Children from three years up want a toy animal that seems alive: a dinosaur that walks on four legs, calls and lights its eyes. They cannot read, and they lose remote controls. Starting, stopping and reversing must therefore be done by handling the animal itself, with nothing on it that looks like a button. It has to walk forwards and backwards on a smooth indoor floor, and stand by itself with the power off. Small hands will lean on it, twist it and hold its legs while it walks, and none of this may hurt the child or the toy.

Parents change the cells. These must be ordinary household cells, behind a door that opens only with a tool. The toy has to satisfy EN 71-1 and IEC 62115.

The maker is a plastics toy moulder. Moulds should open in a straight line wherever possible, because side slides are costly to keep running. Assembly is by hand with power screwdrivers.

| Target | Limit |
|---|---|
| Yearly volume | 100,000 |
| Size, in any position of head and legs | 150 long, 80 wide, 160 mm high |
| Mass with cells | 200 g at most |
| Supply | 4.5 V nominal |
| Walking speed, both ways | 35 mm/s at least |
| Walking time on one set of cells | 2 h at least |
| Effort to start, stop or reverse | 1 N at most, one hand, toy standing free |
| Force on an 8 mm finger between the feet | 5 N at most |
| Hand leaning on the back | 110 N |
| Push on the head, body held | 50 N |
| Squeeze on the front feet | 50 N |

## Design

**What the child does to it**

Walking is the light load. A toy of about 175 g weighs 1.7 N. The hands set the strength: 110 N down on the back, 50 N on the head and 50 N across the front feet. A held leg must also be harmless, so the drive needs a force limit of its own.

**The head as the switch**

A tail lever or a pressed back would work, but a child expects an animal to go where its nose points. Tipping the head forward walks it forward, tipping it back reverses it, and the middle stops it.

Hinging the neck at the trunk would need an open gap round a collar about 30 mm long, which is a finger trap. So the neck is fixed, and the head rocks 12° each way on trunnions at its top. A pin in the head, 9.4 mm above the pivot, stands between leaf contacts on a small board in the neck. It moves 9.4 × sin 12° = 2.0 mm each way, and presses an inner leaf against an outer one. In the middle it touches none.

A moulded acetal finger clicks into three vee notches that meet in pointed crests, so the head cannot rest between positions. With a leaf 1.1 mm thick the finger would take 13 mN·m, and a slide switch 19 more. Together they would tip the free toy before the head moved. So the leaf is 0.8 mm thick and takes 13 × (0.8/1.1)³ = 5 mN·m. The contacts push back with about 2 mN·m, but only once the finger is past its crest. At the crown, 44.5 mm above the pivot, 5 mN·m is 0.11 N.

Separate pegs stop the head. The 50 N push gives 50 × 44.5 = 2,225 N·mm, or 131 N on each of two pegs at 8.5 mm radius. Bending in the cored 4.8 mm pegs is about 20 MPa, half of what ABS carries.

**Cells decide the width**

4.5 V means three alkaline cells. Three AA cells side by side need a tray about 46 mm wide. With room to take them out between the legs, the toy grows to about 84 mm. They also add about 35 g, which breaks the mass limit. AAA cells fit a 34.4 mm tray.

The legs are flat inside and stand 40 mm apart, so door and cells come out between them. The door has a tab at one end and a captive M2 screw at the other. Rails in front of each contact plate let only a plus pip through, so a reversed cell makes no circuit.

**Four legs from one shaft**

A motor for each end would add mass and need matching. A second crankshaft above the front hips would foul the end of the motor. One crankshaft above the rear hips therefore drives all four legs.

Each crank pin carries the top of a rear thigh round a circle of 2 mm radius, while a slot in the thigh slides on a trunk post 11 mm lower. The foot swings and lifts 4 mm, equally well in reverse. An eccentric opposite the pin works a side link, which rocks the front leg on its own post. Left and right cranks stand 180° apart, so diagonal legs swing together. The rear legs are 2 mm shorter, because a rear foot meets the floor at the bottom of its stroke.

Each foot sweeps 2 × 40 × 2/11 = 14.5 mm. The front feet never lift. They rely on weight shifting from one to the other, and I accept some slip for the simpler front end, which leaves the speed open.

**Torque, and where it stops**

If every foot slides at a friction coefficient of 0.8, the cranks need 1.7 × 0.8 × 40/11 × 2 = 10 mN·m. Lifting the whole weight on a 2 mm throw adds 3.4.

A 130-size motor gives 0.7 mN·m at 7,000 rpm. Spur gears with ten-tooth pinions would need four stages of 3:1. A single-start worm on a 24-tooth wheel, then 10 to 30 teeth, gives 72:1 in two. The worm wastes more than half the power, but it holds the legs when the toy is off. At 40% efficiency the cranks get 0.7 × 72 × 0.4 = 20 mN·m at 97 rpm.

Stalled on new cells, the motor would put about 63 mN·m on the cranks, so a clutch sits on the crankshaft. A 4 N spring presses six 45° dogs on the output gear into a disc. It slips at about 28 mN·m, above the walking load and below the motor's stall.

Crankshaft and gears turn slowly and carry little, so greased plastic bores are enough. The crankshaft is 2.5 mm hexagon steel bar, whose flats drive the disc and time the cranks.

**Keeping hands off the mechanism**

Leaning 7 mm ahead of the middle puts about 73 N on the front posts and 37 N on the rear legs. If one rear foot is up, its partner takes all 37 N, which bends the 4 mm crank pin at about 10 MPa. A 9.2 mm journal behind the pin turns free in a window of the trunk, with just under 0.3 mm round it. Its edge backs the crank if the shaft gives further.

A sideways squeeze acts 34 mm below the hip. A pad on the trunk, reaching 9.5 mm below the post, backs each leg. The leg screw then holds about 50 × 24.5/9.5 = 130 N.

**Shells split down the middle**

At 100,000 a year the skin, frame and gears are injection moulded. Head, neck, trunk and tail are left and right ABS halves that leave their moulds sideways without slides. Split top from bottom, the hip posts would need slides.

Walls are 2.2 mm on head and trunk and 1.7 mm on neck, tail and legs. Neck and tail end in flanges that the trunk halves trap, so they need no screws into the trunk. All shell screws enter from the right.

Worm, output gear, clutch, cranks and links are acetal, the compound gear is PA6, and the soles are TPE for grip. Only the worm and the battery tray need slides. Contacts are stamped from nickel-plated steel strip.

**Power, sound and wires**

The head switch turns on a MOSFET with under 1 mA, and its middle position cuts all power. A resettable 500 mA fuse guards the cells. The board sits on the battery tray, and a 23 mm speaker lies under three slots in the back. One yellow LED lights each eye. The controller's program and the recorded call are not written yet, so walking, calling and lighting the eyes are unproven.

Wires climb the hollow neck. The two for the eyes leave through a soft sleeve and make a loop that gives as the head tilts. Motor, speaker, neck and eyes have plugs. Two clips keep the minus lead away from the right crank and link.

**Building and opening it**

1. The gearbox closes round motor, gears and shaft, and the cranks with their links are pressed on.
2. Speaker, gearbox and tray go into the left trunk half. The leads are plugged in, neck and tail are laid in, and the right half is screwed on.
3. The head closes round the neck in its middle position, so that its pin enters between the contacts.
4. The leg covers are screwed to their posts, and the outer leg shells are cemented over the screws.
5. Cells and door go in last.

Parents reach only the cells. The cemented legs cannot be opened for repair, which I accept to keep the screws out of sight.

**Check against the brief**

- Volume: not shown. Moulding and stamping suit 100,000 a year, but cavities, cycle times and the hours of hand assembly have to be worked out.
- Size: met. About 130 × 72 × 141 mm with the head at its worst tilt, inside 150 × 80 × 160 mm.
- Mass: estimated at 175 g with cells; to be weighed.
- Supply: met, three AAA cells.
- Speed: 2 × 14.5 × 97/60 = 47 mm/s without slip. To be tested, because the front feet slide; if more than a quarter is lost, the gear ratio must change.
- Walking time: about 1 Ah at an estimated 0.25 A gives 4 h; to be tested.
- Effort: about 0.11 N forward against 1 N, one-handed; met by calculation. The head draws the weight forward, to an estimated 15 mm behind where the front feet touch. A level push of about 1.7 × 15/140 = 0.18 N at the crown, or 0.18 × 44.5 = 8 mN·m at the pivot, would tip the free toy forward; the head gives way at 5. Pushed back, the toy stands 1.7 × 28/140 = 0.34 N. Whether the notches hold the head while the toy walks, and whether such light contacts close reliably, has to be tested.
- Finger between the feet: not met. The gap closes to 5 mm. The clutch limits the force to 28/(2 × 2 × 34/11) = 2.3 N at mid-stroke and about 3.8 N on an 8 mm finger. That is at the feet's widest part. Higher up, they meet the finger just at the end of their stroke, where the clutch cannot limit the force, so it can pass 5 N. Front and rear feet must stand about 4 mm further apart, so that the gap never closes to 8 mm; the length allows it. A thinner object is pinched harder.
- Lean of 110 N: to be tested. Posts and crank pins have margin, but the crankshaft's overhanging ends, the thin arches behind the posts and the slotted back are unproven.
- Head at 50 N: the pegs have margin. The neck's flange at the trunk is to be tested.
- Squeeze of 50 N: to be tested for pull-out of the leg screws.
- Twisting and forced legs: open. The torque on the neck, and the load on a leg forced at the end of its stroke, where the clutch cannot slip, need a sum before release.
- EN 71-1 and IEC 62115: to be tested.

It does not steer. At a wall it can skew along it, slide its feet on the spot or, where the soles grip, rear up and fall back. About 1.7 × 28/110 = 0.43 N at the nose tips it. Whether the head clicks back to its middle first must be settled; if not, the soles need less grip.

design.py (build123d, millimetres) builds the pieces and their assembly, and ends with product, the parts list, where each made piece names the folder of its shop programs. Part 1 of 2:

FILE: design.py
"""Interactive walking toy dinosaur: one motor walks four legs, and the head is the forward / stop / back switch."""
import math
from functools import cache

from build123d import *


# Pieces are drawn in side view: X toward the tail, Y up, Z out to the animal's left.
LEFT, RIGHT = 1, -1
UP = (Align.CENTER, Align.CENTER, Align.MIN)


def sin(degrees):
    return math.sin(math.radians(degrees))


def cos(degrees):
    return math.cos(math.radians(degrees))


def tan(degrees):
    return math.tan(math.radians(degrees))


# Mouldings
WALL = 2.2  # head and trunk
THIN = 1.7  # neck, tail and legs
RIB = 1.2
DRAFT, RIB_DRAFT, SKIN_DRAFT, BAY_DRAFT, SHUT_DRAFT = 1, 0.6, 2, 2.2, 3
LIP_H, LIP_INSET, REBATE_H, REBATE_INSET = 1.1, 1.15, 1.3, 1.05  # lap joint of head and trunk
FLANK = 30  # ribs and bosses run out into the wall
BELOW = -2  # rooms run past the parting
FIT = 0.1  # between mouldings that sit in each other
RUN = 0.2  # between mouldings that move
LEAD_IN, FUNNEL = 0.3, 0.5  # chamfers of bores, and of what has to find its seat unseen

# Tapping screws 2.3, those that join the shells driven from the right
SCREW_D, SCREW_L, SHORT_SCREW_L = 2.3, 8, 5
SCREW_HEAD_D, SCREW_HEAD_H, SCREW_WASHER_D = 4.4, 1.9, 10
PILOT_D, CLEARANCE_D, BOSS_D = 1.95, 2.5, 5
WELL_D, WELL_BOSS_D, WELL_FLOOR = 5, 7.4, 2.8
PIN_D, PIN_L, PIN_BOSS_D = 1.7, 1.3, 3.6

# Sculpted forms are blends of rounded masses: x, y, half length, half height, half width, tilt, fullness, widening toward the tail
SKULL = (-30.5, 115, 23.5, 25.5, 27.5, -4, 2.1, 0.1)
SNOUT = (-54.5, 117, 16.5, 13.5, 19.5, -9, 2.9, 0.13)
JAW = (-46.5, 104.5, 22.5, 9, 20.5, -4, 2.7, 0.14)
BROW = (0, 1, 18, 15.5, 9, 0, 2, 0)  # in the plane of the eye
BARREL = (4, 53, 35.5, 25, 28, 0, 2.1, 0.1)
CHEST = (-20.5, 50, 20, 21, 21.5, 0, 2, 0)
BELLY = (3, 42.5, 35, 14.5, 22.5, 0, 3.5, 0)
JAW_BLEND, SNOUT_BLEND, BROW_BLEND, CHEST_BLEND, BELLY_BLEND = 14, 6, 6, 6, 8
HEAD_NET = ((-39, 114), (32, 25, 26))  # middle and reach of the net that skins the form
TRUNK_NET = ((0, 51), (40, 26, 28))

# Face
SMILE = [(-72, 109), (-67, 108), (-62, 106.6), (-55, 105.1), (-48, 104.8), (-42, 106.3), (-37, 109)]
LIP_ROLL, LIP_WIDTH, DIMPLE, DIMPLE_R = 0.8, 1.8, 0.6, 3
MOUTH_DEPTH, MOUTH_ANGLE, MOUTH_MIDDLE, MOUTH_TURNS = 0.5, 70, -48, range(-9, 118, 7)
NOSTRIL, NOSTRIL_R, NOSTRIL_DEPTH, NOSE_SWELL, NOSE_SWELL_R = (-65, 125.5), 2, 0.65, 0.9, 4.5
BROW_SUNK = 4.5
SOCKET_DEPTH, SOCKET_RISE, SOCKET_FILLET, SOCKET_BLEND = 0.5, 8.5, 2.5, 5

# Eye: heights are along its own axis, from the plane of its rim
EYE_AT, EYE_FORWARD, EYE_UP = (-33.5, 125.5, 18.5), 15, 26
EYE_A, EYE_B = 11.7, 8.9  # half axes of the rim
EYE_CONE = 33  # the cup goes in from inside and cannot be pulled out
CUP_BACK, CUP_FLOOR, CUP_RIM = -2.7, -1.5, 0.3
RING_TOP = -0.3
GATE_ROOM, GATE_ROOM_W = 0.45, 2.2  # for the gate marks of ring and lens
LENS_A, LENS_B, LENS_SKIRT, LENS_TOP, LENS_WALL = 10.7, 7.9, 0.55, 3, 1.05
BAFFLE_A, BAFFLE_B, BAFFLE_UP, BAFFLE_TOP = 8, 5.6, 1, 1.5
CUP_LEDGE, CUP_WINDOW_TOP = 0.6, 4  # the floor is open behind the light ring

# Eye board, measured from its middle with Y downward; it stands between the eyes, with an LED on each face
EYE_BOARD_AT, EYE_BOARD_L, EYE_BOARD_W = (-43, 123), 30, 8.5
EYE_BOARD_SCREW, EYE_BOARD_PEG, EYE_SOCKET, EYE_LEDS = (-7.8, 0), (-12.2, 0), (0, 0), {LEFT: (6.8, -1.5), RIGHT: (12, -1.5)}
LED_D, LED_FLANGE_D, LED_FLANGE_H, LED_H, LED_LEADS, LED_PITCH, LED_HOLE_D = 3, 3.8, 1, 5.2, 2, 2.54, 0.9  # T-1 lamp, its leads clipped

# Neck and tail: ribs of one outline point, the opposite one, and the half width
NECK_RIBS = [((-39, 46.2), (-20.6, 71.9), 14.9), ((-42, 49), (-22.8, 72.7), 14.3), ((-45.3, 54.5), (-25, 73.4), 12.8), ((-47.2, 62), (-27.2, 74.8), 11), ((-47.4, 70), (-28.9, 77.4), 9.5),
             ((-46.5, 78), (-29.7, 81.2), 8.4), ((-45, 85.5), (-28.9, 86), 7.9), ((-43.7, 91.5), (-27.7, 91.5), 7.6), ((-43.3, 98), (-27.7, 98), 7.2), ((-43.1, 105), (-27.9, 105), 6.8)]
TAIL_RIBS = [((31.6, 69.4), (37, 43), 13.6), ((35, 66.7), (40, 44.2), 11.8), ((39, 63.2), (42.8, 44.6), 9.8), ((43.2, 58.9), (45.2, 44.3), 7.8), ((46.8, 54.4), (47.4, 43.6), 6),
             ((49.8, 50), (49.4, 42.7), 4.4), ((52.4, 46.2), (51.4, 41.7), 3.1), ((54.4, 43.8), (53.2, 41), 2.1), ((55.1, 42.5), (54.4, 41.1), 1)]  # beyond the root
TAIL_HOLLOW = 6  # ribs that the hollow runs through
NECK_SEAM, TAIL_SEAM = Pos(-31, 60) * Rot(0, 0, 53), Pos(36, 54.5) * Rot(0, 0, -77)  # X along the seam, Y out of the trunk
SEAM_GAP, NECK_SEAM_WALL, NECK_ROOT_WALL = 0.05, 3, 2.6  # the walls are thick where the neck is levered
SEAMS = (NECK_SEAM, NECK_SEAM_WALL), (TAIL_SEAM, WALL)
SPIGOT_L, SPIGOT_W, SPIGOT_R = 6.5, 7.2, 3.5  # half length, half width and corner
FLANGE_H, FLANGE_T, HEEL_T = 1.7, 1.7, 2.8  # the neck's flange is thicker below the motor's terminals
HEAD_SCREWS, HEAD_PINS = [(-14.5, 119), (-53, 102.5)], [(-62.5, 122.5)]
NECK_SCREWS, NECK_PINS = [(-38.5, 68)], [(-41.3, 88)]
TAIL_PINS = [(40.6, 55.4), (44.6, 50)]
TRUNK_SCREWS = [(-34.8, 42.5), (-12.4, 71.2), (20, 69), (32.3, 38.2)]
SLOT_X, SLOT_PITCH, SLOT_W, SLOT_HALF, SLOT_END_R = 3, 5, 1.8, 6, 0.55

# Head joint, measured from its pivot
PIVOT, TILT = (-35.5, 96), 12
TRUNNION_D, TRUNNION_CORE, TRUNNION_END, COLLAR_D, COLLAR_END = 4.8, 1.9, 10.6, 7, 7.6
BEARING_D = TRUNNION_D + RUN + 2 * THIN
THROAT_AT, THROAT_L, THROAT_W = (-36, 86), 10.5, 8.6  # the opening under the head
NECK_TOP, STOP_R, STOP_CORE = 7.6, 8.5, 2.3  # the stop peg is as thick as the trunnion
TINE_Y, TINE_D, TINE_POINT, TINE_RIB, TINE_TOP = 9.4, 2, 1.2, 2.7, 13.5  # the pin that works the switch
DETENT_ANGLE, SECTOR_R, SECTOR_HALF, NOTCH_FLANK, NOTCH_DEPTH = 27, 12, 22, 30, 0.8  # vees that meet in pointed crests
NOSE_R, NOSE_PRELOAD, NOSE_RAMP, LEAF_AT, LEAF_T, LEAF_L, LEAF_W = 0.6, 0.45, 1, 13.1, 0.8, 14, 4  # 0.2 N in a notch and 0.5 N on a crest: about 5 mN m; the free toy tips at 8
FINGER_POST, FINGER_BAR, FINGER_EYE_D = (-19, 110.5), 3.2, 7.6  # in side view; the finger's other eye sits on the rear screw's boss
SLEEVE_AT, SLEEVE_LEAN, SLEEVE_D, SLEEVE_BORE, SLEEVE_L, SLEEVE_BOSS = (-7.9, 0.6), 40, 3, 2, 4, 2.6  # the eyes' wires leave the neck upward, clear of the head's edge
SLEEVE_OUT = 1.1  # the sleeve sits outward in its boss, clear of the switch's board

# Head switch: four leaves on a small board; the head's pin presses an inner leaf against its outer one
SWITCH_L, SWITCH_W, SWITCH_Y, SWITCH_PADS = 10.6, 4.4, 1.9, (-3, -1, 3)  # pads: forward, common, back
CONTACT_T, CONTACT_W, CONTACT_L, CONTACT_FOOT, CONTACT_ROOM = 0.1, 1, 7.5, 1.5, 3.5  # at most 0.25 N on the pin, about 2 mN m, and only past the detent's crest
CONTACTS = [(-2.7, 180), (-2.3, 0), (2.3, 180), (2.7, 0)]  # place, and turn of the foot

# Legs, measured from the hip
HIP_X, HIP_Y, LEG_Z = 21.5, 40, 23
THIGH_R, THIGH_Y, THIGH_ABOVE, THIGH_BELOW, ANKLE_Y = 9.4, 3, 13.5, 19, -9.5
FOOT = [(9, -14), (11, -21), (12.5, -29), (13, -34), (12.5, -36.6), (11, -37.5)]  # radius, height
SOLE_Y, COVER_DEPTH = -38.2, 3  # the legs are flat inside, so that door and cells come straight out between them
FOOT_PINS, ANKLE_PIN = [(-6.5, -32.9), (6.5, -32.9)], (0, -11)
PAD_D, PAD_FLANGE_D, PAD_SEAT, PAD_FLANGE_T, PAD_WALL, PAD_FLAT = 18, 20.2, -36.1, 1.3, 1.6, 1.35
PAD_SOLE, PAD_EDGE = -HIP_Y - PAD_SEAT, -math.sqrt(HIP_Y**2 - PAD_D**2 / 4) - PAD_SEAT
ARCH_R, ARCH_Y, ARCH_Z, ARCH_WALL = 11, 48.1, 18.7, 1.4  # the gap over a thigh stays under 5
POST_D, POST_PAD_Y, POST_PAD_H, GUIDE_H = 7.5, 46, 1, 2.6  # the arch is thicker round the post, and the leg's bearing stands past its parting
HIP_PAD_D, HIP_PAD_Y = 14, 37.5  # backs the leg below the post, where the trunk curves away
POST_END = LEG_Z + GUIDE_H + RUN

# Cranks and links
THROW, LEVER = 2, 11
FRONT, REAR = 0, THROW  # how much shorter a leg is: a rear foot meets the floor at the bottom of its stroke
SWING = math.degrees(math.asin(THROW / LEVER))
CRANK = (HIP_X, HIP_Y + LEVER)
LINK_L, LINK_SLOPE = math.hypot(2 * HIP_X, THROW), math.degrees(math.atan2(THROW, 2 * HIP_X))
CRANK_Z, CRANK_PIN_D, ECCENTRIC_D, ECCENTRIC_H, WEB_D, WEB_OFFSET, WEB_T = 11.6, 4, 9.6, 2.7, 12.6, 1.3, 1.3
JOURNAL_D, JOURNAL_ROOM, CRANK_CORE_D, JOURNAL_END, PIN_END = 9.2, 0.3, 1.5, ARCH_Z + POST_PAD_H, LEG_Z - RUN
LINK_T, LINK_W, LINK_RING_D, LINK_RIB_W, LINK_RIB_H = 2.2, 7.5, 13.6, 2.6, 3
LINK_EYE_D, LINK_ROOT_D, LINK_CORE_D, WINDOW_W = 6.4, 5.4, 2.4, 6.4
LINK_GUIDE_X, LINK_GUIDE_L, LINK_PLAY = -15.5, 4, 0.7  # guides on gearbox and tray keep each link in line with its window

# Gears, module 0.5: worm 1 to 24, spurs 10 to 30
MODULE, PRESSURE_ANGLE, BACKLASH, SHIFT = 0.5, 20, 0.08, 0.3
WHEEL_TEETH, PINION_TEETH, GEAR_TEETH = 24, 10, 30
RATIO = WHEEL_TEETH * GEAR_TEETH / PINION_TEETH
FACE_W, PINION_END, GEAR_Z = 3, 7, 2.5
WORM_D, WORM_L, WORM_LEAD = 5, 9.4, math.pi * MODULE
GEAR_CENTRES, GEAR_ANGLE = MODULE * (PINION_TEETH + GEAR_TEETH) / 2, 7.5
WHEEL = (CRANK[0] - GEAR_CENTRES * cos(GEAR_ANGLE), CRANK[1] - GEAR_CENTRES * sin(GEAR_ANGLE))
MOTOR_Y = WHEEL[1] + (MODULE * WHEEL_TEETH + WORM_D) / 2 + 0.1
WORM_X = WHEEL[0] - 4 * WORM_LEAD
GEAR_TURN = GEAR_ANGLE - 180 / GEAR_TEETH
SHAFT_D, AXLE_L, RUNNING_D, PRESSED_D = 2, 20, 2.1, 1.94
HEX_AF, HEX_PRESSED, SHAFT_END = 2.5, 2.44, 18.2  # the crankshaft is hexagon bar

# Slip clutch: 4 N on 45 degree dogs let go at about 28 mN m; the motor stalls at 63 on new cells and 45 at 1.2 V a cell
CLUTCH_D, CLUTCH_T, CLUTCH_END, CLUTCH_HUB_D, BUSH_END, HUB_D, BUSH_D = 11.6, 2, 9.4, 6.6, 0.5, 4.1, 4.8
DOGS, DOG_R, DOG_D, DOG_H = 6, 3.9, 2, 0.6
SPRING_D, SPRING_WIRE, SPRING_COILS, SPRING_FITTED, SPRING_FREE = 6, 0.5, 4, 8, 12.2

# Motor 130
MOTOR_X, MOTOR_D, MOTOR_FLATS, MOTOR_L, MOTOR_CAP = 3.1, 20.1, 15.1, 25, 5
MOTOR_BOSS_D, MOTOR_BOSS_H, MOTOR_SHAFT_L, MOTOR_TAB_L, MOTOR_TAB_Z = 6.1, 1.6, 9, 3, 6.6
CAPACITOR_X = MOTOR_X - MOTOR_L - 2.75

# Gearbox
CASE_IN, CASE_WALL, GEAR_ROOM = 10.15, 1.25, 0.6
CASE_OUT, CHAMBER_D = CASE_IN + CASE_WALL, MODULE * (GEAR_TEETH + 2) + 2 * (GEAR_ROOM - RUN)
CASE_EARS = [((26.6, 62.3), 66), ((11, 65.7), 90), ((0.8, 45.8), -70)]  # place, and the way each stands off the case
EAR_D, EAR_T, EAR_L, EAR_SPIGOT_D, EAR_SPIGOT_H = 6, 2.4, 7, 3.9, 0.8
CASE_PEGS, CASE_PEG_D, CASE_PEG_L = [(-13, 60.3), (7.5, 60.3)], 3.6, 3

# Battery tray for three IEC LR03 (AAA) cells, drawn in plan: Z up from its rim
CELL_D, CELL_L, CELL_PITCH, CELL_Z = 10.3, 44.3, 10.6, 5.4
CELLS = [(-CELL_PITCH, -1), (0, 1), (CELL_PITCH, -1)]  # place, and the way that plus points
TRAY_X, TRAY_Y, TRAY_L, TRAY_W, TRAY_H, TRAY_WALL = 1.5, 28.6, 52, 34.4, 12, 1.2
BAY_L, BAY_H = TRAY_L - 2 * TRAY_WALL, TRAY_H - TRAY_WALL
TONGUE_L, TONGUE_END = 13, 20
TOWER_X, TOWER_D = -TRAY_L / 2 - 3.2, 7
NUT_AF, NUT_H, NUT_SEAT, NUT_ROOF = 4, 1.6, 3, 6.8  # ISO 4032 M2, in a slot that the left trunk shell closes
DOOR_T, DOOR_SCREW_D, DOOR_SCREW_L, DOOR_SCREW_HEAD_D, KEEPER_D, KEEPER_T = 2, 2, 8, 3.8, 4.4, 0.4  # ISO 7046 M2
DOOR_NOSE_W, DOOR_RIB_H = 24, 2
TAB_W, TAB_L, LIP_T = 16, 3.5, 2  # the door's flat tab lies 2.7 deep on a lip of the trunk
MARK_L, MARK_W, MARK_DEPTH, MARK_X = 5, 1, 0.25, 15  # polarity marks
CLIPS_X, CLIP_L, CLIP_H, CLIP_JAW, CLIP_SLOT = (HIP_X, 4), 2, 1.4, 0.9, 0.7  # two clips pinch the minus lead, and keep it from the right crank and link
CLIP_Y = TRAY_W / 2 - CLIP_JAW - CLIP_SLOT / 2

# Contacts: nickel-plated steel plates behind rails, with a boss for the plus pip or a coil spring for the minus end
STRIP_T, PLATE_W, PLATE_H, PLATE_BOSS_D, PLATE_BOSS_H = 0.4, 8.4, 9, 2.6, 0.6
TAG_W, TAG_L, TAG_R, TAG_SLOT = 3, 2, 0.4, 1
TAG_STRAIGHT = TRAY_WALL - TAG_R + TAG_L + (TAG_R + STRIP_T / 2) * math.pi / 2
RAIL_GAP, RAIL_OUT, RAIL_Z = 6.2, 1.45, 2.5  # the rails stand 0.5 proud of the boss, so that a reversed cell makes no contact
CELL_SHIFT = (BAY_L - CELL_L) / 2 - STRIP_T - PLATE_BOSS_H
CELL_SPRING_D, CELL_SPRING_WIRE, CELL_SPRING_COILS, CELL_SPRING_FREE = 5.5, 0.45, 3, 7.8  # 4.2 N, and 3.4 N on the shortest cell; it may go solid
CELL_SPRING_FITTED = BAY_L - CELL_L - 2 * STRIP_T - PLATE_BOSS_H

# Board, measured from its middle, and speaker
BOARD_X, BOARD_Y, BOARD_L, BOARD_W, BOARD_T, BOARD_R = -16, 44.2, 26, 26, 1, 1.5
BOARD_SCREW, BOARD_SCREW_D, BOARD_PEG, BOARD_PEG_D = (9.5, 0), 2, (10.3, 10.3), 1.8
CELL_PADS, WIRE_D, EYE_LOOP_R = {"plus": (10.5, -11), "minus": (6.5, 11)}, 0.8, 4.5
SOCKET_ROW, SOCKETS = -10.5, {"Speaker": -7.6, "Neck": 0, "Motor": 8.1}  # two, five and three ways: no plug fits another's socket
WAY_PITCH, PLUG_SOCKET_W, PLUG_SOCKET_H, PLUG_NOSE_W, PLUG_NOSE_L, PLUG_TOP, PLUG_KEY, PLUG_GRIP = 1, 2.9, 4.25, 1.7, 3, 6.3, 0.3, 0.05  # JST SH, top entry
SPEAKER_Y, SPEAKER_D, SPEAKER_H, SPEAKER_RIM_T, SPEAKER_BASKET_D, SPEAKER_MAGNET_D, CLAW_L = 72.4, 23, 4.5, 1, 18.4, 11, 2.1

EYE = Plane(EYE_AT, x_dir=(cos(EYE_FORWARD), 0, sin(EYE_FORWARD)), z_dir=(-sin(EYE_FORWARD) * cos(EYE_UP), sin(EYE_UP), cos(EYE_FORWARD) * cos(EYE_UP)))
EYE_AXES = tuple(EYE.x_dir), tuple(EYE.y_dir), tuple(EYE.z_dir)
DETENT = Pos(*PIVOT) * Rot(0, 0, DETENT_ANGLE)
SLEEVE_PLACE = Pos(*PIVOT) * Pos(*SLEEVE_AT) * Rot(0, 0, SLEEVE_LEAN)  # Y along the wires
STOP = (PIVOT[0] + STOP_R * cos(DETENT_ANGLE), PIVOT[1] + STOP_R * sin(DETENT_ANGLE))


# ---------------------------------------------------------------- features that most mouldings share
def post(at, d, bottom, top, draft=0, mode=Mode.ADD):
    """A round boss or hole along Z, d across at its bottom. A positive draft narrows it upward."""
    with Locations((*at, bottom)):
        if draft:
            Cone(d / 2, d / 2 - (top - bottom) * tan(draft), top - bottom, align=UP, mode=mode)
        else:
            Cylinder(d / 2, top - bottom, align=UP, mode=mode)


def pad(xs, ys, bottom, top, draft=0, place=Location(), mode=Mode.ADD):
    """A rib, block or pocket along Z, from xs[0] to xs[1] and ys[0] to ys[1] at its bottom."""
    with BuildSketch(Plane(place).offset(bottom)) as outline:
        with Locations((sum(xs) / 2, sum(ys) / 2)):
            Rectangle(abs(xs[1] - xs[0]), abs(ys[1] - ys[0]))
    extrude(outline.sketch, top - bottom, taper=draft, mode=mode)


def both(half, middle=0):
    return middle - half, middle + half


def lead_in(at, d, z, way, size=LEAD_IN):
    """Chamfers the mouth of a hole at z; way is +1 where the hole runs up from it."""
    with Locations(Pos(*at, z) * Rot(0 if way > 0 else 180, 0, 0)):
        Cone(d / 2 + size, d / 2 - size, 2 * size, align=UP, mode=Mode.SUBTRACT)


def peg(at, d, bottom, top, draft):
    """A post with a chamfered end."""
    post(at, d, bottom, top - FUNNEL, draft)
    post(at, d - 2 * (top - FUNNEL - bottom) * tan(draft), top - FUNNEL, top, 45)


def funnel(xs, ys, z):
    """Flares the mouth of a groove that runs up from z between ys."""
    pad(xs, (ys[0] - FUNNEL, ys[1] + FUNNEL), z, z + 2 * FUNNEL, 35, mode=Mode.SUBTRACT)


def hexagon(across, bottom, top, mode=Mode.ADD, at=(0, 0), turn=0):
    """A prism along Z, with a corner on X unless it is turned."""
    with BuildSketch(Plane.XY.offset(bottom)) as section:
        with Locations(at):
            RegularPolygon(across / 2, 6, major_radius=False, rotation=turn)
    extrude(section.sketch, top - bottom, mode=mode)


def screw_bosses(places, side):
    """Inside: the left half takes the thread, the right half has a socket for its boss."""
    for at in places:
        if side == LEFT:
            post(at, BOSS_D - FIT, BELOW, FLANK, -RIB_DRAFT)
            post(at, PILOT_D, BELOW, FLANK, RIB_DRAFT, Mode.SUBTRACT)
        else:
            post(at, WELL_BOSS_D, 0, FLANK, -DRAFT)
            post(at, BOSS_D + 2 * FIT, BELOW, REBATE_H, mode=Mode.SUBTRACT)
            lead_in(at, BOSS_D + 2 * FIT, 0, 1)
            post(at, CLEARANCE_D, 0, WELL_FLOOR + 0.5, mode=Mode.SUBTRACT)


def screw_wells(places, side):
    """Outside: the left bosses stand past the parting, the right half has a well for each head."""
    for at in places:
        if side == LEFT:
            post(at, BOSS_D + FIT, -REBATE_H, 0.5)
        else:
            post(at, WELL_D, WELL_FLOOR, FLANK, -DRAFT, Mode.SUBTRACT)


def pin_bosses(places, sockets):
    for at in places:
        post(at, PIN_BOSS_D, BELOW, FLANK / 2, -RIB_DRAFT)
        if sockets:
            post(at, PIN_D + RUN, BELOW, FLANK / 2, RIB_DRAFT, Mode.SUBTRACT)


def pins(places):
    for at in places:
        with Locations(Pos(*at) * Rot(180, 0, 0)):
            post((0, 0), PIN_D, 0, PIN_L, SHUT_DRAFT)


def shell(body, room, side=LEFT):
    """A half shell is its outer body less the room inside; a right half is then mirrored."""
    with BuildPart() as half:
        add(body)
        add(room, mode=Mode.SUBTRACT)
        if side == RIGHT:
            mirror(about=Plane.XY, mode=Mode.REPLACE)
    return half.part


# ---------------------------------------------------------------- sculpted skin
def mass(x, y, z, form):
    """How far a point lies outside one rounded mass."""
    at_x, at_y, long, high, wide, tilt, n, widening = form
    u = ((x - at_x) * cos(tilt) + (y - at_y) * sin(tilt)) / long
    v = ((y - at_y) * cos(tilt) - (x - at_x) * sin(tilt)) / high
    wide *= 1 + widening * u
    u, v, w = abs(u), abs(v), abs(z / wide)
    size = (u**n + v**n + w**n) ** (1 / n)
    return (size - 1) * size ** (n - 1) / math.hypot(u ** (n - 1) / long, v ** (n - 1) / high, w ** (n - 1) / wide)


def blend(a, b, radius):
    """Two forms joined with a fillet."""
    return min(a, b) - max(1 - abs(a - b) / radius, 0) ** 3 * radius / 6


def bell(distance, width):
    return math.exp(-((distance / width) ** 2))


def smile_height(x):
    return sum(y * math.prod((x - other) / (at - other) for other, _ in SMILE if other != at) for at, y in SMILE)


def head_form(x, y, z):
    """Skull, jaw, snout and brow, with the lips, the dimple, the swell of the nostril and the eye socket worked in."""
    u, v, out = (sum((p - at) * a for p, at, a in zip((x, y, z), EYE_AT, axis)) for axis in EYE_AXES)
    form = blend(blend(mass(x, y, z, SKULL), mass(x, y, z, JAW), JAW_BLEND), mass(x, y, z, SNOUT), SNOUT_BLEND)
    form = blend(form, mass(u, v, out + BROW_SUNK, BROW), BROW_BLEND) + z * tan(SKIN_DRAFT)
    on_smile = min(max(x, SMILE[0][0]), SMILE[-1][0])
    form += LIP_ROLL * bell(math.hypot(x - on_smile, y - smile_height(on_smile)), LIP_WIDTH) + DIMPLE * bell(math.dist((x, y), SMILE[-1]), DIMPLE_R)
    form -= NOSE_SWELL * bell(math.dist((x, y), NOSTRIL), NOSE_SWELL_R) * (1 - bell(z, 2 * NOSE_SWELL_R))
    socket = out + SOCKET_DEPTH + blend(0, (1 - math.hypot(u / EYE_A, v / EYE_B)) * SOCKET_RISE, SOCKET_FILLET)
    return -blend(-form, -socket, SOCKET_BLEND)


def trunk_form(x, y, z):
    return blend(blend(mass(x, y, z, BARREL), mass(x, y, z, CHEST), CHEST_BLEND), mass(x, y, z, BELLY), BELLY_BLEND) + z * tan(SKIN_DRAFT)


def on_skin(form, start, way, depth=0):
    """Where the line from start along way leaves the form, sunk by depth."""
    inner, outer = 0.0, 1.6
    for _ in range(17):
        t = (inner + outer) / 2
        x, y, z = (s + t * w for s, w in zip(start, way))
        inner, outer = (t, outer) if form(x, y, z) < 0 else (inner, t)
    normal = Vector(form(x + 1, y, z) - form(x - 1, y, z), form(x, y + 1, z) - form(x, y - 1, z), form(x, y, z + 1) - form(x, y, z - 1))
    return Vector(x, y, z) - normal.normalized() * depth


def skin(form, net, lines, depth=0, floor=0):
    """Half of a form, lofted through so many sections and standing on Z = floor."""
    (x, y), (long, high, wide) = net

    def point(u, v):
        u, v = u * math.sqrt(1 - v * v / 3), v * math.sqrt(1 - u * u / 3)
        down, around = 103 * math.hypot(u, v), math.degrees(math.atan2(v, u))
        return on_skin(form, (x, y, 0), (long * sin(down) * cos(around), high * sin(down) * sin(around), wide * cos(down)), depth)

    steps = [2 * k / (lines - 1) - 1 for k in range(lines)]
    surface = Shell.make_loft([Wire(Edge.make_spline([point(u, v) for v in steps], parameters=steps)) for u in steps]).face()
    block = Solid.make_box(4 * long, 4 * high, 2 * wide, Plane((x - 2 * long, y - 2 * high, floor)))
    return min(block.split(surface, keep=Keep.ALL), key=lambda part: part.volume)


def lap(form, net, inset, bottom, top):
    """The outline at the parting, set in and extruded: the lip of one half or the rebate of the other."""
    (x, y), (long, high, _) = net
    points = [on_skin(form, (x, y, 0), (long * cos(a), high * sin(a), 0), inset) for a in range(0, 360, 3)]
    with BuildSketch(Plane.XY.offset(bottom)) as outline:
        with BuildLine():
            Spline([(p.X, p.Y) for p in points], periodic=True)
        make_face()
    extrude(outline.sketch, top - bottom, dir=(0, 0, 1))


def limb(ribs, wall=0):
    """Half of a neck or tail, lofted through half ellipses. It starts just under the parting, which gives its rim draft."""
    sides = []
    for k, way in ((0, -1), (1, 1)):
        line = [Vector(rib[k]) for rib in ribs]
        runs = [(line[min(i + 1, len(line) - 1)] - line[max(i - 1, 0)]).normalized() for i in range(len(line))]
        sides.append([p + Vector(-run.Y, run.X) * way * wall - Vector(0, 0, 0.25) for p, run in zip(line, runs)])
    sections = []
    for a, b, (_, _, wide) in zip(*sides, ribs):
        arc = Edge.make_spline([(a + b) / 2 + (a - b) / 2 * cos(t) + Vector(0, 0, (wide + 0.25 - 1.1 * wall) * sin(t)) for t in range(0, 181, 10)], parameters=list(range(19)))
        sections.append(Wire([arc, Edge.make_line(b, a)]))
    return Solid.make_loft(sections)


# ---------------------------------------------------------------- head
def eye_cone(bottom, top, room=0, plane=Plane.XY):
    sections = []
    for h in (bottom, top):
        with BuildSketch(plane.offset(h)) as oval:
            Ellipse(EYE_A + room - h * tan(EYE_CONE), EYE_B + room - h * tan(EYE_CONE))
        sections.append(oval.sketch.face())
    loft(sections, ruled=True)


def mouth():
    """The crease between the lips: a vee that fans round the jaw and runs out in the dimple."""
    sections = []
    for turn in MOUTH_TURNS:
        way, y = (-FLANK * cos(turn), 0, FLANK * sin(turn)), SMILE[0][1]
        for _ in range(4):
            y = smile_height(min(on_skin(head_form, (MOUTH_MIDDLE, y, 0), way).X, SMILE[-1][0]))
        depth = MOUTH_DEPTH if turn < MOUTH_TURNS[-1] else -MOUTH_DEPTH
        floor, top = (on_skin(head_form, (MOUTH_MIDDLE, y, 0), way, depth - h) for h in (0, 2))
        sections.append(Wire.make_polygon([floor] + [top + Vector(0, up * 2 * tan(MOUTH_ANGLE / 2)) for up in (-1, 1)]))
    return Solid.make_loft(sections)


@cache
def head_skin():
    with BuildPart() as head:
        add(skin(head_form, HEAD_NET, 74))
        add(mouth(), mode=Mode.SUBTRACT)
        with Locations(on_skin(head_form, (*NOSTRIL, 0), (0, 0, FLANK), NOSTRIL_DEPTH - NOSTRIL_R)):
            Sphere(NOSTRIL_R, rotation=(0, 90, 45), mode=Mode.SUBTRACT)
    return head.part


@cache
def head_hollow():
    with BuildPart() as hollow:
        add(skin(head_form, HEAD_NET, 44, WALL, BELOW))
        eye_cone(CUP_BACK - 1.2, 2, FIT / 2, EYE)
    return hollow.part


def head_body(side):
    with BuildPart() as body:
        add(head_skin())
        if side == LEFT:
            lap(head_form, HEAD_NET, LIP_INSET, -LIP_H, 0)
            pins(HEAD_PINS)
            with Locations(Pos(PIVOT[0], PIVOT[1] + TINE_Y, -LIP_H) * Rot(180, 0, 0)):  # the switch's pin reaches past the contacts
                post((0, 0), TINE_D, 0, TINE_POINT, 22)
        screw_wells(HEAD_SCREWS, side)
    return body.part


def head_room(side):
    sweep_half = TILT - math.degrees(RUN / 2 / STOP_R)
    with BuildLine() as stop_path:
        CenterArc(PIVOT, STOP_R, DETENT_ANGLE - sweep_half, 2 * sweep_half)
    with BuildSketch(Plane.XY.offset(COLLAR_END + RUN)) as bearing:  # one boss for the trunnion and the stop peg
        with Locations(PIVOT):
            Circle(BEARING_D / 2)
        SlotArc(stop_path.line.edge(), BEARING_D)
        with Locations(DETENT * Pos(STOP_R / 2, 0)):
            Rectangle(STOP_R, COLLAR_D)
    with BuildSketch(Plane.XY.offset(COLLAR_END)) as stop_slot:
        SlotArc(stop_path.line.edge(), TRUNNION_D + RUN)
    with BuildPart() as ribs:
        screw_bosses(HEAD_SCREWS, side)
        pin_bosses(HEAD_PINS, side == RIGHT)
        extrude(bearing.sketch, FLANK / 2, taper=-RIB_DRAFT)
        post(PIVOT, TRUNNION_D + RUN, COLLAR_END, FLANK, RIB_DRAFT, Mode.SUBTRACT)
        lead_in(PIVOT, TRUNNION_D + RUN, COLLAR_END + RUN, 1)
        extrude(stop_slot.sketch, FLANK / 2 + 1, taper=RIB_DRAFT, mode=Mode.SUBTRACT)
        post(FINGER_POST, BOSS_D - FIT, BELOW, FLANK, -RIB_DRAFT)  # the finger lies between the left post's shoulder and the right post's end
        post(FINGER_POST, BOSS_D + RIB, LEAF_W + RUN if side == LEFT else BELOW, FLANK, -RIB_DRAFT)
        post(FINGER_POST, BOSS_D - 2, BELOW, FLANK, RIB_DRAFT, Mode.SUBTRACT)
        if side == LEFT:  # the pin that works the switch, under a T of ribs
            post((PIVOT[0], PIVOT[1] + TINE_Y), TINE_D, BELOW, FLANK, -RIB_DRAFT)
            pad(both(RIB / 2), (TINE_Y, TINE_TOP - RIB / 2), BELOW, FLANK, -RIB_DRAFT, Pos(*PIVOT))
            pad(both(TINE_RIB), (TINE_TOP - RIB, TINE_TOP), BELOW, FLANK, -RIB_DRAFT, Pos(*PIVOT))
            screw, pin = ((EYE_BOARD_AT[0] + x, EYE_BOARD_AT[1] - y) for x, y in (EYE_BOARD_SCREW, EYE_BOARD_PEG))  # the eye board's seat
            post(screw, BOSS_D, BOARD_T / 2, FLANK, -RIB_DRAFT)
            pad((pin[0] - RIB, screw[0]), both(BOARD_PEG_D / 2 + RUN, pin[1]), BOARD_T / 2, FLANK, -RIB_DRAFT)
            post(pin, BOARD_PEG_D - RUN, BELOW, BOARD_T / 2, -2)
            post(screw, PILOT_D, 0, FLANK, RIB_DRAFT, Mode.SUBTRACT)
    with BuildPart() as room:
        add(head_hollow())
        with BuildSketch(Plane((*THROAT_AT, 0), x_dir=(1, 0, 0), z_dir=(0, cos(SHUT_DRAFT), -sin(SHUT_DRAFT)))):
            Ellipse(THROAT_L, THROAT_W)
        extrude(amount=PIVOT[1] + COLLAR_D - THROAT_AT[1])
        add(ribs.part, mode=Mode.SUBTRACT)
        if side == RIGHT:
            lap(head_form, HEAD_NET, REBATE_INSET, BELOW - 1, REBATE_H)
    return room.part


def make_head_left():
    return shell(head_body(LEFT), head_room(LEFT))


def make_head_right():
    return shell(head_body(RIGHT), head_room(RIGHT), RIGHT)


def button(a, b, bottom, shoulder, top):
    """An oval with a domed top."""
    with BuildPart() as round_one:
        with BuildSketch(Plane.XZ):
            with BuildLine():
                Polyline((0, top), (0, bottom), (b, bottom), (b, shoulder))
                TangentArc((0, top), (b, shoulder), tangent=(1, 0))
            make_face()
        revolve(axis=Axis.Z)
        scale(by=(a / b, 1, 1), about=(0, 0, 0))
    return round_one.part


def baffle_hollow():
    return button(BAFFLE_A - RIB, BAFFLE_B - RIB, CUP_BACK - 1, RING_TOP - RIB / 2, BAFFLE_TOP - RIB).moved(Pos(0, BAFFLE_UP))


def make_eye_cup():
    """The eye's rim, and the baffle that locates the light ring. Beside and below the baffle its floor is open, so that the LED lights the ring from behind."""
    with BuildPart() as cup:
        eye_cone(CUP_BACK, CUP_RIM)
        with BuildSketch(Plane.XY.offset(CUP_FLOOR)):
            Ellipse(LENS_A + FIT, LENS_B + FIT)
        extrude(amount=CUP_RIM - CUP_FLOOR, mode=Mode.SUBTRACT)
        pad(both(GATE_ROOM_W / 2), (-LENS_B - GATE_ROOM, 0), CUP_FLOOR, CUP_RIM, mode=Mode.SUBTRACT)
        with BuildSketch(Plane.XY.offset(CUP_BACK)):
            Ellipse(LENS_A - CUP_LEDGE, LENS_B - CUP_LEDGE)
            with Locations((0, BAFFLE_UP)):
                Ellipse(BAFFLE_A + FIT, BAFFLE_B + FIT, mode=Mode.SUBTRACT)
            with Locations((0, CUP_WINDOW_TOP)):
                Rectangle(2 * EYE_A, EYE_B, align=(Align.CENTER, Align.MIN), mode=Mode.SUBTRACT)
        extrude(amount=CUP_FLOOR - CUP_BACK, mode=Mode.SUBTRACT)
        with Locations((0, BAFFLE_UP)):
            add(button(BAFFLE_A, BAFFLE_B, CUP_FLOOR - RIB / 2, RING_TOP, BAFFLE_TOP))
        add(baffle_hollow(), mode=Mode.SUBTRACT)
    return cup.part


def make_light_ring():
    """An opal screen over the cup's window."""
    with BuildPart() as ring:
        with BuildSketch():
            Ellipse(LENS_A, LENS_B)
            with Locations((0, BAFFLE_UP)):
                Ellipse(BAFFLE_A + FIT / 2, BAFFLE_B + FIT / 2, mode=Mode.SUBTRACT)
        extrude(amount=RING_TOP - CUP_FLOOR)
    return ring.part


def lens_body():
    return button(LENS_A, LENS_B, 0, LENS_SKIRT - RING_TOP, LENS_TOP - RING_TOP)


def lens_room():
    return button(LENS_A - LENS_WALL, LENS_B - LENS_WALL, -1, FIT, LENS_TOP - RING_TOP - LENS_WALL - FIT)


def make_eye_lens():
    return shell(lens_body(), lens_room())


def make_detent_finger():
    """A leaf spring whose nose clicks into the neck's three notches; drawn as moulded. Two eyes hold it on posts of the left shell."""
    nose, back = SECTOR_R - NOTCH_DEPTH + NOSE_R / cos(NOTCH_FLANK) - NOSE_PRELOAD, LEAF_AT + LEAF_T / 2
    root = Vector(LEAF_AT, LEAF_L + FINGER_BAR / 2)
    eyes = [(DETENT.inverse() * Pos(*at)).position for at in (HEAD_SCREWS[0], FINGER_POST)]
    with BuildPart() as finger:
        with BuildSketch():
            with Locations((LEAF_AT, root.Y / 2)):
                Rectangle(LEAF_T, root.Y)
            SlotCenterPoint(((nose + back - NOSE_R) / 2, 0), (nose, 0), 2 * NOSE_R)
            for start, end in ((root, eyes[0]), eyes):
                SlotCenterPoint((start + end) / 2, end, FINGER_BAR)
            with Locations(*eyes):
                Circle(FINGER_EYE_D / 2)
                Circle((BOSS_D + 1.5 * FIT) / 2, mode=Mode.SUBTRACT)
        extrude(amount=LEAF_W)
        with BuildSketch(Plane.XZ):  # a ramp cocks the leaf as the head goes on
            Polygon((nose - NOSE_R - NOSE_RAMP, 0), (nose - NOSE_R + NOSE_RAMP, 0), (nose - NOSE_R - NOSE_RAMP, 2 * NOSE_RAMP / tan(30)), align=None)
        extrude(amount=2 * NOSE_R, both=True, mode=Mode.SUBTRACT)
    return finger.part


def make_eye_board():
    with BuildPart() as board:
        with BuildSketch():
            RectangleRounded(EYE_BOARD_L, EYE_BOARD_W, BOARD_R)
        extrude(amount=BOARD_T)
        post(EYE_BOARD_SCREW, CLEARANCE_D, 0, BOARD_T, mode=Mode.SUBTRACT)
        post(EYE_BOARD_PEG, BOARD_PEG_D + RUN, 0, BOARD_T, mode=Mode.SUBTRACT)
        for x, y in EYE_LEDS.values():
            for lead in both(LED_PITCH / 2, x):
                post((lead, y), LED_HOLE_D, 0, BOARD_T, mode=Mode.SUBTRACT)
    return board.part


# ---------------------------------------------------------------- neck and tail
def spigot_form(seam, ys, bottom=0, room=0, draft=SHUT_DRAFT):
    with BuildPart() as form:
        pad(both(SPIGOT_L + room - bottom * tan(draft)), ys, bottom, SPIGOT_W + room, draft)
        fillet(form.edges().filter_by(Axis.Y).group_by(Axis.Z)[-1], SPIGOT_R + room)
    return form.part.moved(seam)


def spigot(seam, trunk_wall, thick):
    """Ends a limb at its seam, with a spigot and flange that the trunk halves trap."""
    pad(both(20), (-10, SEAM_GAP), 0, FLANK, -DRAFT, seam, Mode.SUBTRACT)
    add(spigot_form(seam, (-trunk_wall - FLANGE_T / 2, 1)))
    add(spigot_form(seam, (-trunk_wall - FIT - thick, -trunk_wall - FIT), 0, FLANGE_H, RIB_DRAFT))
    pad(both(100), both(200), BELOW, 0, mode=Mode.SUBTRACT)


def spigot_passage(seam, wall):
    pad(both(20), (-10, wall), BELOW, FLANK, -DRAFT, seam, Mode.SUBTRACT)
    pad(both(SPIGOT_L - wall), (-NECK_SEAM_WALL - 2 * FLANGE_T, 2 * wall), BELOW, SPIGOT_W - wall, SHUT_DRAFT, seam)


def neck_body(side):
    at = Pos(*PIVOT)
    with BuildPart() as body:
        add(limb(NECK_RIBS))
        pad(both(20), (NECK_TOP, 20), -1, FLANK, -DRAFT, at, Mode.SUBTRACT)
        spigot(NECK_SEAM, NECK_SEAM_WALL, HEEL_T)
        pad((-1, 20), (-20, -NECK_SEAM_WALL - FIT - FLANGE_T), 0, FLANK, -RIB_DRAFT, NECK_SEAM, Mode.SUBTRACT)
        post(PIVOT, COLLAR_D, COLLAR_END - 2, COLLAR_END)
        with BuildSketch(Plane(DETENT)) as cheek:  # carries the stop peg, and the detent's notches on its rim
            Polygon((0, 0), *[(2 * SECTOR_R * cos(SECTOR_HALF), way * 2 * SECTOR_R * sin(SECTOR_HALF)) for way in (-1, 1)], align=None)
            Circle(SECTOR_R, mode=Mode.INTERSECT)
        extrude(cheek.sketch, COLLAR_END, taper=RIB_DRAFT)
        for turn in (-TILT, 0, TILT):
            with BuildSketch(Plane(DETENT * Rot(0, 0, turn))) as notch:
                Polygon((SECTOR_R - NOTCH_DEPTH, 0), *[(SECTOR_R + NOTCH_DEPTH, way * 2 * NOTCH_DEPTH / tan(NOTCH_FLANK)) for way in (-1, 1)], align=None)
            extrude(notch.sketch, COLLAR_END, taper=-RIB_DRAFT, mode=Mode.SUBTRACT)
        for centre in (PIVOT, STOP):
            peg(centre, TRUNNION_D, COLLAR_END, TRUNNION_END, DRAFT)
        pad(both(SLEEVE_BOSS), both(SLEEVE_BOSS / 2, -SLEEVE_OUT), 0, SLEEVE_BOSS, RIB_DRAFT, SLEEVE_PLACE)
        screw_wells(NECK_SCREWS, side)
        if side == LEFT:
            pins(NECK_PINS)
    return body.part


def neck_room(side):
    at, seat, half = Pos(*PIVOT), SWITCH_Y - FIT / 2, SWITCH_L / 2 + FIT
    with BuildPart() as ribs:
        screw_bosses(NECK_SCREWS, side)
        pin_bosses(NECK_PINS, side == RIGHT)
        pad(both(10), (seat - RIB, seat), 1, 10, -RIB_DRAFT, at)  # shelf, grooved end stops and side stop of the switch's board
        for way in (-1, 1):
            pad((way * (half - RIB / 2), way * 10), (seat - RIB / 2, 10), 1 if way < 0 else BELOW, 10, -RIB_DRAFT, at)
        pad(both(RIB / 2), (seat - RIB / 2, 10), SWITCH_W / 2 + FIT / 2, 10, -RIB_DRAFT, at)
        pad(both(SLEEVE_BOSS), both(SLEEVE_BOSS / 2, -SLEEVE_OUT), BELOW, 10, -RIB_DRAFT, SLEEVE_PLACE)
    with BuildPart() as room:
        add(limb(NECK_RIBS, THIN))
        for screw in NECK_SCREWS:
            post(screw, BOSS_D + 1, BELOW, 0)
        pad(both(20), (NECK_TOP - RIB, 20), -1, FLANK, -RIB_DRAFT, at, Mode.SUBTRACT)
        spigot_passage(NECK_SEAM, NECK_ROOT_WALL)
        add(ribs.part, mode=Mode.SUBTRACT)
        pad(both(half), (seat, seat + BOARD_T + FIT), BELOW, SWITCH_W / 2 + FIT / 2, 0, at)
        pad(both(CONTACT_ROOM), (NECK_TOP - RIB - 1, NECK_TOP + 1), BELOW, CONTACT_W / 2 + 0.3, SHUT_DRAFT, at)  # the leaves stand out of the neck
        post(PIVOT, TRUNNION_CORE, 0, TRUNNION_END - RIB, RIB_DRAFT)
        post(STOP, STOP_CORE, 0, TRUNNION_END - RIB, RIB_DRAFT)
        with Locations(SLEEVE_PLACE * Rot(90, 0, 0)):
            Cylinder(SLEEVE_D / 2 - 1.5 * FIT, SLEEVE_L + 2 * SLEEVE_OUT + 2)
    return room.part


def make_neck_left():
    return shell(neck_body(LEFT), neck_room(LEFT))


def make_neck_right():
    return shell(neck_body(RIGHT), neck_room(RIGHT), RIGHT)


def tail_body(side):
    with BuildPart() as body:
        add(limb(TAIL_RIBS))
        spigot(TAIL_SEAM, WALL, FLANGE_T)
        if side == LEFT:
            pins(TAIL_PINS)
    return body.part


def tail_room(side):
    with BuildPart() as ribs:
        pin_bosses(TAIL_PINS, side == RIGHT)
    with BuildPart() as room:
        add(limb(TAIL_RIBS[:TAIL_HOLLOW], THIN))
        spigot_passage(TAIL_SEAM, THIN)
        add(ribs.part, mode=Mode.SUBTRACT)
    return room.part


def make_tail_left():
    return shell(tail_body(LEFT), tail_room(LEFT))


def make_tail_right():
    return shell(tail_body(RIGHT), tail_room(RIGHT), RIGHT)


# ---------------------------------------------------------------- trunk
def arches(radius, floor, mode=Mode.SUBTRACT):
    for x in both(HIP_X):
        with BuildSketch(Plane.XY.offset(floor)) as arch:
            with Locations((x, ARCH_Y / 2)):
                SlotCenterToCenter(ARCH_Y, 2 * radius, rotation=90)
        extrude(arch.sketch, FLANK - floor, taper=-DRAFT, mode=mode)


@cache
def trunk_skin():
    with BuildPart() as recesses:
        arches(ARCH_R, ARCH_Z, Mode.ADD)
        pad(both(2 * HIP_X), (-2 * ARCH_R, POST_PAD_Y), ARCH_Z, ARCH_Z + POST_PAD_H, 45, mode=Mode.SUBTRACT)
    with BuildPart() as trunk:
        add(skin(trunk_form, TRUNK_NET, 32))
        add(recesses.part, mode=Mode.SUBTRACT)
        for x in both(HIP_X):
            post((x, HIP_PAD_Y), HIP_PAD_D + 0.5, 4, ARCH_Z + POST_PAD_H, DRAFT)
            post((x, HIP_Y), POST_D + 2 * FUNNEL, ARCH_Z + POST_PAD_H, ARCH_Z + POST_PAD_H + 2 * FUNNEL, 45)  # root of the post
            peg((x, HIP_Y), POST_D, ARCH_Z + POST_PAD_H, POST_END, RIB_DRAFT)
        pad((TRAY_X + TRAY_L / 2, TRAY_X + TRAY_L / 2 + TAB_L + RUN + LIP_T), (TRAY_Y - DOOR_T - FIT - LIP_T, TRAY_Y + 6), 0, TAB_W / 2 + LIP_T + 2 * RUN, DRAFT)  # lip of the door's tab
    return trunk.part


@cache
def trunk_hollow():
    with BuildPart() as hollow:
        add(skin(trunk_form, TRUNK_NET, 32, WALL, BELOW))
        arches(ARCH_R + ARCH_WALL, ARCH_Z - ARCH_WALL)
        for x in both(HIP_X):
            post((x, HIP_PAD_Y), HIP_PAD_D + 0.5 - 2 * WALL, 4, ARCH_Z - ARCH_WALL, DRAFT)
        for seam, wall in SEAMS:
            pad(both(25), (FIT / 2 - wall, 15), BELOW - 1, FLANK, -RIB_DRAFT, seam, Mode.SUBTRACT)
    return hollow.part


def trunk_body(side):
    with BuildPart() as body:
        add(trunk_skin())
        if side == LEFT:
            lap(trunk_form, TRUNK_NET, LIP_INSET, -LIP_H, 0)
        for seam in (NECK_SEAM, TAIL_SEAM):
            pad(both(25), (0, 15), BELOW - 1, FLANK, -DRAFT, seam, Mode.SUBTRACT)
        screw_wells(TRUNK_SCREWS, side)
        for x in both(HIP_X):
            post((x, HIP_Y), PILOT_D - 2 * FIT, ARCH_Z - ARCH_WALL - 1, FLANK, -RIB_DRAFT, Mode.SUBTRACT)
    return body.part


def trunk_rebate():
    with BuildPart() as rebate:
        lap(trunk_form, TRUNK_NET, REBATE_INSET, BELOW - 1, REBATE_H)
        for seam in (NECK_SEAM, TAIL_SEAM):
            pad(both(25), (2 * RUN, 15), BELOW - 2, FLANK, -SHUT_DRAFT, seam, Mode.SUBTRACT)
    return rebate.part


def sound_slot():
    with BuildPart() as slot:
        pad(both(SLOT_W / 2 + FIT), (SPEAKER_Y + 1, SPEAKER_Y + 8), BELOW, SLOT_HALF, SHUT_DRAFT)
        fillet(slot.edges().filter_by(Axis.Y).group_by(Axis.Z)[-1], SLOT_END_R)
    return slot.part

def trunk_room(side):
    tongue, rim = TRAY_Y + BAY_H, (SPEAKER_Y - SPEAKER_RIM_T - FIT / 2, SPEAKER_Y + FIT / 2)
    with BuildPart() as ribs:
        pad(both(RIB / 2, CRANK[0]), (CRANK[1] + CHAMBER_D / 2 + CASE_WALL + 1.5 * FIT, TRUNK_SCREWS[2][1]), BELOW, FLANK, -RIB_DRAFT)  # takes the rear legs' thrust from the gearbox
        screw_bosses(TRUNK_SCREWS, side)
        for at in CASE_PEGS:  # sockets of the gearbox
            post(at, CASE_PEG_D + 2 * RIB, CASE_OUT + FIT, FLANK, -RIB_DRAFT)
            post(at, CASE_PEG_D + FIT, CASE_OUT, FLANK, RIB_DRAFT, Mode.SUBTRACT)
            lead_in(at, CASE_PEG_D + FIT, CASE_OUT + FIT, 1)
        for y in (tongue - FIT - RIB, tongue + TRAY_WALL + FIT):  # groove of the battery tray
            pad(both(HIP_X - ARCH_R), (y, y + RIB), TRAY_W / 2 + 2 * RUN, FLANK, -RIB_DRAFT)
        funnel(both(HIP_X), (tongue - FIT, tongue + TRAY_WALL + FIT), TRAY_W / 2 + 2 * RUN)
        for x in both(SLOT_PITCH, SLOT_X):  # claws of the speaker
            reach = math.sqrt((SPEAKER_D / 2) ** 2 - (SLOT_PITCH - RIB / 2) ** 2)
            pad(both(RIB / 2, x), (rim[0] - RIB, SPEAKER_Y + 8), reach - CLAW_L, FLANK, -RIB_DRAFT)
            pad(both(RIB, x), rim, reach - CLAW_L, reach + FIT / 2, mode=Mode.SUBTRACT)
            funnel(both(2 * RIB, x), rim, reach - CLAW_L)
        if side == LEFT:  # two rails hold it upright until the right shell is on
            for way in (-1, 1):
                inner, edge, outer = (SLOT_X + way * (SPEAKER_D / 2 + step) for step in (-RIB, FIT, FIT + RIB))
                pad((inner, outer), (rim[0] - RIB - FIT, SPEAKER_Y + 8), RUN, FLANK, -RIB_DRAFT)
                pad((inner - way * RIB, edge), (rim[0] - FIT / 2, rim[1] + FIT / 2), 0, SPEAKER_D / 4, RIB_DRAFT, mode=Mode.SUBTRACT)
    with BuildPart() as openings:
        pad(both(TRAY_L / 2 + 0.9, TRAY_X), (TRAY_Y - 6, tongue + 0.5), BELOW, TRAY_W / 2 + FIT, BAY_DRAFT)
        pad((TRAY_X + TOWER_X - TOWER_D / 2 - 0.5, TRAY_X), (TRAY_Y - 5, tongue - 3), BELOW, TOWER_D / 2 + RUN, SHUT_DRAFT)
        pad((TRAY_X, TRAY_X + TRAY_L / 2 + TAB_L + 2 * RUN), (TRAY_Y - DOOR_T - RUN, TRAY_Y + 5), BELOW, TAB_W / 2 + 2 * RUN, RIB_DRAFT)  # pocket of the door's tab
        for seam, wall in SEAMS:
            add(spigot_form(seam, (-2 * wall, wall), BELOW, FIT))
        with Locations(*[(SLOT_X + k * SLOT_PITCH, 0) for k in (-1, 0, 1)]):
            add(sound_slot())
        post(CRANK, JOURNAL_D + 2 * JOURNAL_ROOM, ARCH_Z - 4, ARCH_Z + 0.5, DRAFT)  # backs the crank when the toy is leant on
        with BuildSketch(Plane.XY.offset(ARCH_Z - 4)):
            with BuildLine() as swing:
                CenterArc((-HIP_X, HIP_Y), LEVER, 90 - SWING, 2 * SWING)
            SlotArc(swing.line.edge(), WINDOW_W)
        extrude(amount=4.5)
    with BuildPart() as room:
        add(trunk_hollow())
        add(ribs.part, mode=Mode.SUBTRACT)
        add(openings.part)
        if side == RIGHT:
            add(trunk_rebate())
        else:  # a finger reaches into the tray's slot behind the nut
            pad(both(RIB, TRAY_X + TOWER_X), (TRAY_Y + NUT_SEAT + RUN, TRAY_Y + NUT_SEAT + NUT_H), NUT_AF / 2 / cos(30) + RUN, FLANK / 2, -RIB_DRAFT, mode=Mode.SUBTRACT)
    return room.part


def make_trunk_left():
    return shell(trunk_body(LEFT), trunk_room(LEFT))


def make_trunk_right():
    return shell(trunk_body(RIGHT), trunk_room(RIGHT), RIGHT)


# ---------------------------------------------------------------- legs
def leg_form(short, wall=0, cover=False):
    """Half of the egg of the thigh on the bell of the foot, or the room inside it, open at the sole. A cover is flat."""
    ankle = math.degrees(math.asin((THIGH_Y - ANKLE_Y) / THIGH_BELOW))
    r, above, below = THIGH_R - wall, THIGH_ABOVE - wall, THIGH_BELOW - wall - short / sin(ankle)
    if wall:
        foot = [(x - 1.05 * wall, y) for x, y in FOOT[:-2]] + [(PAD_FLANGE_D / 2 + 0.6, PAD_SEAT)]
        sole = [(PAD_D / 2 + FIT, PAD_SEAT), (PAD_D / 2 + FIT, SOLE_Y - 1), (0, SOLE_Y - 2)]
    else:
        foot, sole = FOOT, [(0, SOLE_Y)]
    foot, sole = ([(x, y + short) for x, y in points] for points in (foot, sole))
    with BuildPart() as form:
        with BuildSketch():
            with BuildLine():
                top = EllipticalCenterArc((0, THIGH_Y), r, above, start_angle=0, arc_size=90)
                thigh = EllipticalCenterArc((0, THIGH_Y), r, below, start_angle=-ankle, arc_size=ankle)
                Spline(thigh @ 0, *foot)
                Polyline(foot[-1], *sole, top @ 1)
            make_face()
        revolve(axis=Axis((0, 0, 0), (0, -1, 0)), revolution_arc=180)
        if cover:
            pad(both(FLANK), both(2 * FLANK), COVER_DEPTH - wall * 0.9, FLANK, mode=Mode.SUBTRACT)
    return form.part


def leg_pins(short):
    return [(x, y + short) for x, y in FOOT_PINS] + [ANKLE_PIN]


def leg_shell_body(short):
    with BuildPart() as body:
        add(leg_form(short))
        pins(leg_pins(short))
    return body.part


def leg_shell_room(short):
    with BuildPart() as ribs:
        pin_bosses(leg_pins(short), False)
    with BuildPart() as room:
        add(leg_form(short, THIN))
        add(ribs.part, mode=Mode.SUBTRACT)
    return room.part


def make_front_leg_shell():
    return shell(leg_shell_body(FRONT), leg_shell_room(FRONT))


def make_rear_leg_shell():
    return shell(leg_shell_body(REAR), leg_shell_room(REAR))


def guide(short, d, bottom, top, draft, mode=Mode.ADD):
    """A rear leg slides on the trunk's post, a front leg only turns on it."""
    with BuildSketch(Plane.XY.offset(bottom)) as outline:
        if short:
            SlotCenterToCenter(2 * (THROW + RUN), d, rotation=90)
        else:
            Circle(d / 2)
    extrude(outline.sketch, top - bottom, taper=draft, mode=mode)


def leg_cover_body(short):
    with BuildPart() as body:
        add(leg_form(short, cover=True))
        guide(short, POST_D + RUN + 2 * RIB + FIT, 0, -GUIDE_H, DRAFT)
        guide(short, POST_D + RUN + 2 * FUNNEL, COVER_DEPTH, COVER_DEPTH - 2 * FUNNEL, 45, Mode.SUBTRACT)
        lead_in((0, LEVER), CRANK_PIN_D + RUN, COVER_DEPTH, -1)
    return body.part


def leg_cover_room(short):
    with BuildPart() as ribs:
        pin_bosses(leg_pins(short), True)
        post((0, LEVER), CRANK_PIN_D + RUN + 2 * RIB, 0, COVER_DEPTH, -DRAFT)
        pad(both(RIB), (0, LEVER), 0, COVER_DEPTH, -DRAFT)
        guide(short, POST_D + RUN + 2 * RIB + FIT, 0, COVER_DEPTH, -DRAFT)
    with BuildPart() as room:
        add(leg_form(short, THIN, cover=True))
        add(ribs.part, mode=Mode.SUBTRACT)
        post((0, LEVER), CRANK_PIN_D + RUN, 0, COVER_DEPTH + 0.5, RIB_DRAFT)
        guide(short, POST_D + RUN + FIT / 2, -GUIDE_H, COVER_DEPTH + 0.5, RIB_DRAFT)
    return room.part


def make_front_leg_cover():
    return shell(leg_cover_body(FRONT), leg_cover_room(FRONT))


def make_rear_leg_cover():
    return shell(leg_cover_body(REAR), leg_cover_room(REAR))


def foot_pad_hollow():
    r = PAD_D / 2 - PAD_WALL
    with BuildPart() as hollow:
        with BuildSketch(Plane.XZ):
            with BuildLine():
                TangentArc((0, PAD_SOLE + PAD_WALL), (r - RUN, PAD_EDGE + PAD_WALL), tangent=(1, 0))
                Polyline((r - RUN, PAD_EDGE + PAD_WALL), (r, PAD_FLANGE_T), (0, PAD_FLANGE_T), (0, PAD_SOLE + PAD_WALL))
            make_face()
        revolve(axis=Axis.Z)
        pad(both(PAD_D), (PAD_FLAT - PAD_WALL - FIT, PAD_D), PAD_SOLE, PAD_FLANGE_T, DRAFT, mode=Mode.SUBTRACT)
    return hollow.part


def make_foot_pad():
    """A soft cup whose sole is a sphere about the hip, so that the leg rolls on it. It is flat toward the leg's cover."""
    r = PAD_D / 2
    with BuildPart() as foot:
        with BuildSketch(Plane.XZ):
            with BuildLine():
                TangentArc((0, PAD_SOLE), (r - FIT, PAD_EDGE), tangent=(1, 0))
                Polyline((r - FIT, PAD_EDGE), (r, 0), (PAD_FLANGE_D / 2, 0), (PAD_FLANGE_D / 2 - FIT, PAD_FLANGE_T), (0, PAD_FLANGE_T), (0, PAD_SOLE))
            make_face()
        revolve(axis=Axis.Z)
        pad(both(PAD_D), (PAD_FLAT, PAD_D), PAD_SOLE, PAD_FLANGE_T, mode=Mode.SUBTRACT)
        add(foot_pad_hollow(), mode=Mode.SUBTRACT)
    return foot.part


# ---------------------------------------------------------------- gearbox
def case_form(wall, bottom, top, draft):
    """Motor cradle, worm channel and the two gear chambers, grown by wall."""
    can, rear = MOTOR_X - MOTOR_L + MOTOR_CAP - RUN, MOTOR_X - MOTOR_L - 3 * RUN
    floor, roof = both(MOTOR_FLATS / 2 + FIT + wall, MOTOR_Y)
    if wall:  # the cradle is open at the motor's terminals
        pad((can - 0.8, MOTOR_X + RUN + wall), (floor, roof), bottom, top, draft)
        pad((rear - wall, MOTOR_X), (floor, MOTOR_Y - MOTOR_BOSS_D / 2 - 0.5), bottom, top, draft)
    else:
        pad((can, MOTOR_X + RUN), (floor, roof), bottom, top, draft)
        pad((rear, can + 1), (floor, roof), bottom, top, SHUT_DRAFT)
    pad((MOTOR_X + RUN + CASE_WALL - wall * 2, CRANK[0] - 3 + wall), (WHEEL[1], MOTOR_Y + WORM_D / 2 + MODULE + GEAR_ROOM + wall), bottom, top, draft)
    pad((WHEEL[0], CRANK[0]), (WHEEL[1] - MODULE * WHEEL_TEETH / 2 - 0.8 - wall, WHEEL[1] + 1), bottom, top, draft)
    post(WHEEL, MODULE * (WHEEL_TEETH + 2) + 2 * (GEAR_ROOM - RUN + wall), bottom, top, draft)
    post(CRANK, CHAMBER_D + 2 * wall, bottom, top, draft)
